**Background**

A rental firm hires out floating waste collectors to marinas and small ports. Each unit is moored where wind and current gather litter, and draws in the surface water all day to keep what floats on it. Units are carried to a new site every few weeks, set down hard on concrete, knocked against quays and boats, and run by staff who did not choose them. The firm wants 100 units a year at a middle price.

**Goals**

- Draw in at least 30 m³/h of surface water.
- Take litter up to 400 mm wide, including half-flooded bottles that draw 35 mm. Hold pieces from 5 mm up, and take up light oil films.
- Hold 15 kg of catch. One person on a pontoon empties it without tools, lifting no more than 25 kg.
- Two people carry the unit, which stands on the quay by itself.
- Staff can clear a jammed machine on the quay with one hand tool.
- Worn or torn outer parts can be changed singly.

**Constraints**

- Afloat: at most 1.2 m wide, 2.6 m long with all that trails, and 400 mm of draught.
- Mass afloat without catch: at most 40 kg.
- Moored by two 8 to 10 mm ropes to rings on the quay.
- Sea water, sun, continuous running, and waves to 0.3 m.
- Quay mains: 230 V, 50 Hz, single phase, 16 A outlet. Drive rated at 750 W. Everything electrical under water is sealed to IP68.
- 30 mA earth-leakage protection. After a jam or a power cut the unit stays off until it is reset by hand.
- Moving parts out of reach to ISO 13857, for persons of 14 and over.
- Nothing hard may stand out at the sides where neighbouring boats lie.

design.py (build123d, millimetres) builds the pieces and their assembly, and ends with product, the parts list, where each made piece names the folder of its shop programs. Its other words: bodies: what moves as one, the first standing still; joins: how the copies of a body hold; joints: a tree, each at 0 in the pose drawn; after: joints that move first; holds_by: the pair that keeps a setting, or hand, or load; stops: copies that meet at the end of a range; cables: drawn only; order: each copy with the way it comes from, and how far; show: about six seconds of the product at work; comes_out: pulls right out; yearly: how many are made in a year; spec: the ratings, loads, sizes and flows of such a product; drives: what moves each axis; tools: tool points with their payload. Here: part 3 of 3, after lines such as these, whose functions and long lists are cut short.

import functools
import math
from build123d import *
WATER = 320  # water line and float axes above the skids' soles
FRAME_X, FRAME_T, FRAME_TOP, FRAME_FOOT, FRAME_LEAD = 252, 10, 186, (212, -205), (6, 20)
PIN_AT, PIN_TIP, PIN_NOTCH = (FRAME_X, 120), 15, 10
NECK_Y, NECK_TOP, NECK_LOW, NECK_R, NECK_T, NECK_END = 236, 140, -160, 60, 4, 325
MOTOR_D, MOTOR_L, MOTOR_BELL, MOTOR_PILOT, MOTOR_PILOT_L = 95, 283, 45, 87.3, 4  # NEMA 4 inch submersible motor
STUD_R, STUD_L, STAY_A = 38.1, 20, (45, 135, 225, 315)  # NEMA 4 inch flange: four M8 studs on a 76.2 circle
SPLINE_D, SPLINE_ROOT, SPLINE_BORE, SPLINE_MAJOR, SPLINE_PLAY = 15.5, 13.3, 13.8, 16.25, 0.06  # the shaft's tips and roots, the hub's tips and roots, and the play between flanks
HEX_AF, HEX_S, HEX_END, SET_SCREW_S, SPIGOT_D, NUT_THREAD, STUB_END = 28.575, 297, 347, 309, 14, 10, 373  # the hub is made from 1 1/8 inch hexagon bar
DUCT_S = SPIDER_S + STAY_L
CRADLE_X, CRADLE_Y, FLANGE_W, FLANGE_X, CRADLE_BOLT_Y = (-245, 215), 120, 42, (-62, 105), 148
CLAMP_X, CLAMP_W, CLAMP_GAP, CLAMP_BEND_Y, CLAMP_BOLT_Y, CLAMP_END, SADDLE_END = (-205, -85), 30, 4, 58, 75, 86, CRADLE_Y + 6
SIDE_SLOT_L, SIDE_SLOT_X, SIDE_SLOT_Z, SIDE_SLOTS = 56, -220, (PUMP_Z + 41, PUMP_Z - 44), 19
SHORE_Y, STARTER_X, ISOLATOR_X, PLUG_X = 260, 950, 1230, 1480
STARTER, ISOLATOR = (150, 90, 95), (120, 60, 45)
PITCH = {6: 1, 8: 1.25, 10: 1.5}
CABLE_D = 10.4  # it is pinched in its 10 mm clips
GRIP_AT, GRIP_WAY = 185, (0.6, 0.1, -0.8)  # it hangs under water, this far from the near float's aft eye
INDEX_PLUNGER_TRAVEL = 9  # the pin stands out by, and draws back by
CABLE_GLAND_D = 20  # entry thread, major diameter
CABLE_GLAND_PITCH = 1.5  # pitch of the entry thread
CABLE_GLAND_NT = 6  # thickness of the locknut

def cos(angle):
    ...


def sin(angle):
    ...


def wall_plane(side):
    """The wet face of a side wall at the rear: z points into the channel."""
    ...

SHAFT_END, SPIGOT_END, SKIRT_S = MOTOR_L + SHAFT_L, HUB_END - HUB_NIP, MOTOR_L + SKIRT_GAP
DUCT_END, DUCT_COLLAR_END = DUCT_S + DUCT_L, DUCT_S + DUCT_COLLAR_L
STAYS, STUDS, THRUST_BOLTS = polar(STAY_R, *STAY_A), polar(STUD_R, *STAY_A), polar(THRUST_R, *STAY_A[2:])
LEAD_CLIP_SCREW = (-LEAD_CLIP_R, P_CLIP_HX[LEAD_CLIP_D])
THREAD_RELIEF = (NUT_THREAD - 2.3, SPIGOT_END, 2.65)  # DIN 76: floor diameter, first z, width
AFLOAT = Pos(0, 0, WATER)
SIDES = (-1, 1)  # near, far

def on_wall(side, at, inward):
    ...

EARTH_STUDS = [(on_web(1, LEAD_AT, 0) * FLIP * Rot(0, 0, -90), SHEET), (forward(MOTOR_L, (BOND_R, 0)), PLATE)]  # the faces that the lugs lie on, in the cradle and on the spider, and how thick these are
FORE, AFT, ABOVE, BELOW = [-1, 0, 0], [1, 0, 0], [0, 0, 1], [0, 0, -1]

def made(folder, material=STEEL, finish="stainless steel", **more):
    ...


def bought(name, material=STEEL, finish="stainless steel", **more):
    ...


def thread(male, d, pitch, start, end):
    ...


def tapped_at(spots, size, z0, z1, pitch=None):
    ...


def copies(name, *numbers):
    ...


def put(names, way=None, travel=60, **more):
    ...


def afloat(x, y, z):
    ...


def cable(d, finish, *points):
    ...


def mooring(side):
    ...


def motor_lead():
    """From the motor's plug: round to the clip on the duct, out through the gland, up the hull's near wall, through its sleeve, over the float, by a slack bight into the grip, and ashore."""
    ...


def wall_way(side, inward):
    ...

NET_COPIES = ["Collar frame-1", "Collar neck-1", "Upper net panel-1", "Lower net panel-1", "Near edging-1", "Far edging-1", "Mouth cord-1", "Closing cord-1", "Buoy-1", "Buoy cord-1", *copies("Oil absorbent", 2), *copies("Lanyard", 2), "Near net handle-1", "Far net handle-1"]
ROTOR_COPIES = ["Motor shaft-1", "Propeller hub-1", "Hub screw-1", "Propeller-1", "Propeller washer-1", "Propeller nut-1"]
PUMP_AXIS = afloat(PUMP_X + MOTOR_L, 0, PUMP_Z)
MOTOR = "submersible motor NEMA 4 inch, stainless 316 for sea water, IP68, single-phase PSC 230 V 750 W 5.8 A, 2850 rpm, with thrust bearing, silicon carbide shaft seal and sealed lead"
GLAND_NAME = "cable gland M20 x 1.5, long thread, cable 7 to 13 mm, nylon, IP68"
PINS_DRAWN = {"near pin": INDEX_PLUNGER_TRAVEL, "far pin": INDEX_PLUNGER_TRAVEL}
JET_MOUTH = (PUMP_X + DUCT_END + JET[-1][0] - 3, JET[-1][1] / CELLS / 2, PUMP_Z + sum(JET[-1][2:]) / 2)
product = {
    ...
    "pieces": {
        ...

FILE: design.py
        "Cable gland seal": bought(GLAND_NAME, "rubber CR", "black rubber", grams=2.1),
        "Cable gland dome nut": bought(GLAND_NAME, "PA6", "black plastic", grams=4.2),
        "Cable gland locknut": bought(GLAND_NAME, "PA6", "black plastic", grams=2, threads=tapped_at([(0, 0)], CABLE_GLAND_D, 0, CABLE_GLAND_NT, CABLE_GLAND_PITCH)),
        "Backing plate": made("backing_plate", finish="#0a58f0 paint"),
        "Cradle bolt": bought("ISO4017 M8x30"),
        "Cradle washer": bought("ISO7089 M8"),
        "Cradle nut": bought("ISO7040 M8"),
        "Motor case": bought(MOTOR, grams=8400, threads=[thread(True, 8, PITCH[8], (*at, MOTOR_L + STUD_L), (*at, MOTOR_L)) for at in STUDS]),
        "Motor shaft": bought(MOTOR, grams=1500),
        "Motor nut": bought("ISO7040 M8"),
        "Propeller hub": made("propeller_hub", threads=[thread(True, NUT_THREAD, PITCH[10], (0, 0, STUB_END), (0, 0, SPIGOT_END + THREAD_RELIEF[2])),
                                                        thread(False, 6, PITCH[6], (0, HEX_AF / 2, SET_SCREW_S), (0, SPLINE_D / 2, SET_SCREW_S))]),
        "Hub screw": bought("set screw M6 x 6, cup point, hexagon socket 3, stainless A4, with locking patch", grams=0.9, threads=[thread(True, 6, PITCH[6], (0, 0, 0), (0, 0, -6))]),
        "Propeller": made("propeller", "PA12", "black plastic"),
        "Propeller washer": bought("ISO7089 M10"),
        "Propeller nut": bought("ISO7040 M10"),
        "Duct spider": made("duct_spider"),
        "Duct spacer": bought("spacer sleeve 12 x 6.4 x 40, stainless A4", grams=26),
        "Duct sleeve": bought("spacer sleeve 9 x 6.4 x 34, stainless A4", grams=8.5),
        "Duct screw": bought("ISO4762 M6x90"),
        "Duct washer": bought("ISO7089 M6"),
        "Duct nut": bought("ISO7040 M6"),
        "Duct": made("duct", "acetal (POM)", "black plastic", threads=tapped_at([LEAD_CLIP_SCREW], 6, DUCT_S, DUCT_COLLAR_END)),
        "Outlet grille": made("outlet_grille", "PA12", "black plastic"),
        "Guard": made("guard", "PP", "black plastic"),
        "Guard end": made("guard_end", "PP", "black plastic"),
        "Guard washer": bought("ISO7089 M6"),
        "Guard screw": bought("ISO4762 M6x16"),
        "Motor starter": bought("pump starter box 230 V, IP65: 35 uF run capacitor, motor breaker 4 to 6.3 A with hand reset, no-volt release, lockable stop switch", "PC", "light grey plastic", grams=900),
        "Galvanic isolator": bought("in-line galvanic isolator 230 V 16 A, fail-safe, potted, IP67", "PC", "black plastic", grams=400),
        "Shore plug": bought("mains plug CEE 7/7, 230 V 16 A, IP44, with 30 mA residual-current breaker and off switch", "PC", "#e8c020 plastic", grams=190),
    },
    "bodies": {"frame": ["Hull-1"], "rotor": ROTOR_COPIES, "net": NET_COPIES,
               "near pin": ["Retaining pin-1"], "far pin": ["Retaining pin-2"]},
    "joins": [
        ["Deck-1", "Hull-1", "weld"],  # hot-gas welded along both rims, like the posts, keepers, ribs and seats; the jig holds the walls to width
        *[[post, "Deck-1", "weld"] for post in copies("Corner post", 2)],
        *[[piece, "Hull-1", "weld"] for piece in (*copies("Strap keeper", 4), *copies("Float rib", 2), *copies("Front float rib", 2))],
        *[[f"Float seat-{k}", f"{rib}-{k}", "weld"] for k in (1, 2) for rib in ("Float rib", "Front float rib")],
        # Each strap is folded round one bar of its buckle and box-stitched; its other end threads the handle's loop, and is drawn tight round the second bar
        *[join for k, (strap, side) in enumerate((f"{which} strap-{n}", n) for which in ("Front", "Rear") for n in (1, 2)) for join in (
            [strap, f"Fender-{side}", "tie"], [strap, f"Buckle-{k + 1}", "sew"], [strap, ("Near handle-1", "Far handle-1")[side - 1], "tie"])],
        ["Collar neck-1", "Collar frame-1", "weld"],  # hot-gas fillet
        *[[f"{panel} net panel-1", other, kind] for panel in ("Upper", "Lower") for other, kind in (("Near edging-1", "sew"), ("Far edging-1", "sew"), ("Closing cord-1", "sew"), ("Collar neck-1", "sew"), ("Mouth cord-1", "tie"))],
        ["Upper net panel-1", "Lower net panel-1", "sew"],
        ["Buoy cord-1", "Collar neck-1", "tie"],
        *[["Grip lashing-1", eye, "linked"] for eye in ("Fender-1", "Cable grip-1")],
        *[[f"Lanyard-{k}", other, "tie"] for k in (1, 2) for other in ("Collar neck-1", f"Oil absorbent-{k}")],
        *[[piece, f"{side} cradle side-1", "weld"] for piece in (*copies("Saddle", 2), "Cradle tie-1", "Thrust yoke-1") for side in ("Near", "Far")],  # TIG, tabs through slots
        *[[f"{half}-{k}", f"Clamp liner-{k}", "clamp"] for half in ("Saddle", "Pump clamp") for k in (1, 2)],  # the ears close on their spacers, which sets the liners' squeeze to 13%
        ["Sleeve clip liner-1", "Chafe sleeve-1", "clamp"],
    ],
    "joints": [
        {"name": "pump", "type": "hinge", "on": "frame", "moves": "rotor", "at": PUMP_AXIS, "axis": AFT},
        *[{"name": f"{name} pin", "type": "slide", "on": "frame", "moves": f"{name} pin", "at": list(on_wall(side, PIN_AT, 0).position), "axis": list(wall_way(side, -1)), "range": [0, INDEX_PLUNGER_TRAVEL],
           "holds_by": [f"Retaining pin-{k}", f"Retaining pin body-{k}"]} for k, name, side in zip((1, 2), ("near", "far"), SIDES)],
        {"name": "net", "type": "slide", "on": "frame", "moves": "net", "at": afloat(FRAME_X, 0, 0), "axis": ABOVE, "range": [0, 420], "comes_out": True, "holds_by": "hand", "after": PINS_DRAWN},
    ],
    "stops": [{"joint": "net", "at": 0, "between": ["Collar frame-1", "Far net guide-1"]}],
    # Direct drive: 750 W at 2850 rpm is 2.5 N m. The 130 x 60 propeller takes about 630 W, and drives 120 m3/h through 0.08 m2 of strainer slots at 0.4 m/s.
    # The pump is an ejector. Its jet leaves 318 wide and 30 thick at 3.6 m/s and 120 N, rising at 14 degrees, and spans the neck within five thicknesses:
    # the water above it can come only over the crest, about 35 m3/h at 0.3 m/s.
    # The ropes lift the stern with half the thrust, and trim it 2 degrees: the crest then lies 69 under water and the shelf 90, and they pass 58 m3/h (49 at 200 N).
    "drives": [{"joint": "pump", "by": ["Motor case-1", "Motor shaft-1"], "rated": 2.5, "peak": 6, "speed": 2850 * 6, "brake": False}],
    "tools": [{"on": "Collar neck-1", "at": afloat(NECK_END, 0, 0), "payload_kg": 15}],
    # One rail: shore mains, 230 V 50 Hz, 5.8 A running and 23 A starting: plug with its 30 mA breaker, galvanic isolator, starter, all ashore, on H07RN-F 3 x 1.5 mm2.
    # The starter's breaker is set to 5.8 A, and trips a jammed motor within 10 s. It, the stop switch and the no-volt release cut both poles, and stay off until reset by hand.
    # The motor's lead, H07RN8-F 4 x 1.5 mm2, 10 m, carries common, main winding, auxiliary winding and earth. A mesh grip, lashed to the near float's eye, takes every pull from the shore;
    # behind it come a slack bight, the sleeve under the wing, two clips on the hull, a gland in the cradle, a clip on the duct that keeps it from the blades, and the sealed plug.
    # Earth reaches the motor's case through the isolator, so the anodes feed this pump only; the thrust bolts and a 2.5 mm2 lead, on two all-metal studs with spring washers, bond the spider to the cradle.
    # There is no board, brake or encoder.
    "cables": [
        motor_lead(),
        *[cable(CABLE_D, "black rubber", *[((x, SHORE_Y, 23 - WATER), AFT) for x in ends])
          for ends in ((STARTER_X + STARTER[0] / 2 + 22, ISOLATOR_X - ISOLATOR[0] / 2 - 22), (ISOLATOR_X + ISOLATOR[0] / 2 + 22, PLUG_X - 75))],
        cable(3.5, "#8cb820 plastic", *[(lug.from_local_coords((19, 0, 2.4)) - AFLOAT.position, lug.x_dir * way) for lug, way in zip([Plane(face) for face, _ in EARTH_STUDS], (1, -1))]),
        mooring(-1), mooring(1),
    ],

    "order": [
        {"group": "pump", "steps": [
            put(["Motor case-1", "Motor shaft-1"]), put("Duct spider-1", AFT, 50), put(copies("Motor nut", 4), AFT, 30),
            put("Bonding screw-2", AFT, 25), *[put(f"Bonding {name}-2", FORE, 20) for name in ("lug", "washer", "nut")],
            put("Propeller hub-1", AFT, 35), put("Hub screw-1", ABOVE, 15), put("Propeller-1", AFT, 100), put("Propeller washer-1", AFT, 25), put("Propeller nut-1", AFT, 25),
            put(copies("Duct screw", 4), FORE, 100), put(copies("Duct spacer", 4), AFT, 95), put(copies("Duct sleeve", 4), AFT, 55), put("Duct-1", AFT, 60), put("Guard end-1", AFT, 35), put("Outlet grille-1", AFT, 30),
            *[put(f"Duct {name}-{k}", path=[[travel, 0, 0], [0, 30 * cos(a), 30 * sin(a)]]) for name, travel in (("washer", 12), ("nut", 10.5)) for k, a in enumerate(STAY_A, 1)],
            put(["Cable clip band-2", "Cable clip liner-2"], (0, -1, 0), 30), put("Lead clip screw-1", FORE, 20), put(copies("Clamp liner", 2), in_place="wound")]},
        {"group": "cradle", "steps": [
            put("Near cradle side-1"), put([*copies("Saddle", 2), "Cradle tie-1", "Thrust yoke-1"], (0, 1, 0), 20), put("Far cradle side-1", (0, 1, 0), 20),
            put(copies("Skid", 2), BELOW, 20), put(copies("Skid screw", 6), BELOW, 35), put(copies("Skid nut", 6), ABOVE, 15),
            put([f"Cable gland {name}-1" for name in ("body", "seal", "dome nut")], (0, -1, 0), 25), put("Cable gland locknut-1", (0, 1, 0), 20),
            put("Bonding screw-1", (0, 1, 0), 25), *[put(f"Bonding {name}-1", (0, -1, 0), 20) for name in ("lug", "washer", "nut")],
            put("@pump", path=[[0, 0, 2], [72, 0, 0], [0, 0, 240]]), put(copies("Thrust screw", 2), FORE, 25), put(copies("Thrust nut", 2), path=[[13, 0, 0], [0, 0, -60]]),
            put(copies("Clamp spacer", 4), ABOVE, 100), put(copies("Pump clamp", 2), ABOVE, 100), put(copies("Clamp screw", 4), ABOVE, 30), put(copies("Clamp nut", 4), BELOW, 20),
            *[step for k, side in enumerate(SIDES, 1) for step in (put(f"Anode-{k}", (0, side, 0)), put(f"Anode bolt-{k}", (0, side, 0)), put(f"Anode nut-{k}", (0, -side, 0), 15))]]},
        *[{"group": f"{name} guide", "steps": [
            put(f"{name.title()} net guide-1"), put(f"Retaining pin nut-{k}", wall_way(side, -1), 20), put([f"Retaining pin-{k}", f"Retaining pin body-{k}"], wall_way(side, -1), 50)]}
          for k, name, side in zip((1, 2), ("near", "far"), SIDES)],
        {"group": "sleeve", "steps": [put("Chafe sleeve-1"), put(["Sleeve clip band-1", "Sleeve clip liner-1"], wall_plane(-1).y_dir, 30)]},
        {"group": "net", "steps": [
            put("Collar neck-1"), put("Collar frame-1", FORE, 20), put(copies("Oil absorbent", 2), AFT, 100), put(copies("Lanyard", 2), in_place="tied"), put("Lower net panel-1", BELOW, 320), put("Upper net panel-1", ABOVE, 180),
            put("Near edging-1", (0, -1, 0)), put("Far edging-1", (0, 1, 0)), put("Closing cord-1", AFT, 20), put("Mouth cord-1", in_place="tied"), put("Buoy-1", ABOVE, 200), put("Buoy cord-1", in_place="threaded"),
            put(["Near net handle-1", "Far net handle-1"], in_place="tied")]},
        put("Hull-1"), put("Deck-1", ABOVE, 140), put(copies("Corner post", 2), ABOVE, 50),
        *[step for k, side in enumerate(SIDES, 1) for step in (
            put(copies("Strap keeper", 2 * k - 1, 2 * k), wall_way(side, -1), 100), put([f"Float rib-{k}", f"Front float rib-{k}"], (0, side, -1), 120), put(f"Float seat-{k}", (0, side, -1), 120))],
        *[step for k, (name, side) in enumerate(zip(("near", "far"), SIDES)) for step in (
            put(copies("Guide washer", *range(3 * k + 1, 3 * k + 4)), wall_way(side, -1), 10),
            *[put(clip, AFT, 60) for clip in (["Cable clip band-1", "Cable clip liner-1"], "@sleeve") if side < 0], put(f"@{name} guide", AFT, 80), put(copies("Guide screw", *range(3 * k + 1, 3 * k + 4)), wall_way(side, -1), 40),
            put(copies("Guide washer", *range(3 * k + 7, 3 * k + 10)), wall_way(side, 1), 30), put(copies("Guide nut", *range(3 * k + 1, 3 * k + 4)), wall_way(side, 1), 30))],
        put("@cradle", path=[[-20, 0, 0], [0, 0, -250]]),
        put(copies("Backing plate", 4), ABOVE, 20), put(copies("Cradle bolt", 4), ABOVE, 35),
        *[put(copies(name, *pair), path=[[0, 0, -30], [0, side * 200, 0]]) for side, pair in ((1, (1, 2)), (-1, (3, 4))) for name in ("Cradle washer", "Cradle nut")],
        *[put(f"Fender-{k}", (0, side, -0.3), 200) for k, side in enumerate(SIDES, 1)],
        put([*copies("Front strap", 2), *copies("Rear strap", 2)], in_place="wound"),
        *[put(f"Buckle-{k}", along=strap) for k, strap in enumerate([*copies("Front strap", 2), *copies("Rear strap", 2)], 1)],
        put(["Near handle-1", "Far handle-1"], in_place="threaded"),
        put("Guard-1", FORE, 400), put(copies("Guard washer", 2), FORE, 20), put(copies("Guard screw", 2), FORE, 30),
        put("@net", ABOVE, 480, aside={f"Retaining pin-{k}": list(wall_way(side, -INDEX_PLUNGER_TRAVEL)) for k, side in enumerate(SIDES, 1)}),
        put(copies("Rope knot", 2), in_place="tied"), put("Cable grip-1", GRIP_WAY, 40), put("Grip lashing-1", in_place="tied"), put(["Motor starter-1", "Galvanic isolator-1", "Shore plug-1"], (0, 1, 0), 300),
    ],
    "show": [{"move": {"pump": 2160}, "seconds": 2, "steady": True}, {"move": PINS_DRAWN, "seconds": 0.5}, {"move": {"net": 330}, "seconds": 1.2},
             {"move": {"net": 0}, "seconds": 1}, {"move": {"near pin": 0, "far pin": 0}, "seconds": 0.5}, {"move": {"pump": 3600}, "seconds": 1.3, "steady": True}],
    "spec": {"grams": 35000, "volts": 230, "watts": 750, "ip": 68,
             "loads": [{"joint": "pump", "newton_metres": 2.5}, {"on": "Collar neck-1", "newtons": 150, "way": AFT}, {"on": "Motor case-1", "newtons": 200, "way": FORE},
                       *[{"on": fender, "newtons": 240, "way": ABOVE} for fender in copies("Fender", 2)]],  # catch, thrust at a start, a float under a wave
             "flows": [{"of": "sea water", "bar": 0.1, "in": afloat(sum(CLAMP_X) / 2, CRADLE_Y - 15, SIDE_SLOT_Z[1]), "out": afloat(*JET_MOUTH), "bore": 9}]},
}
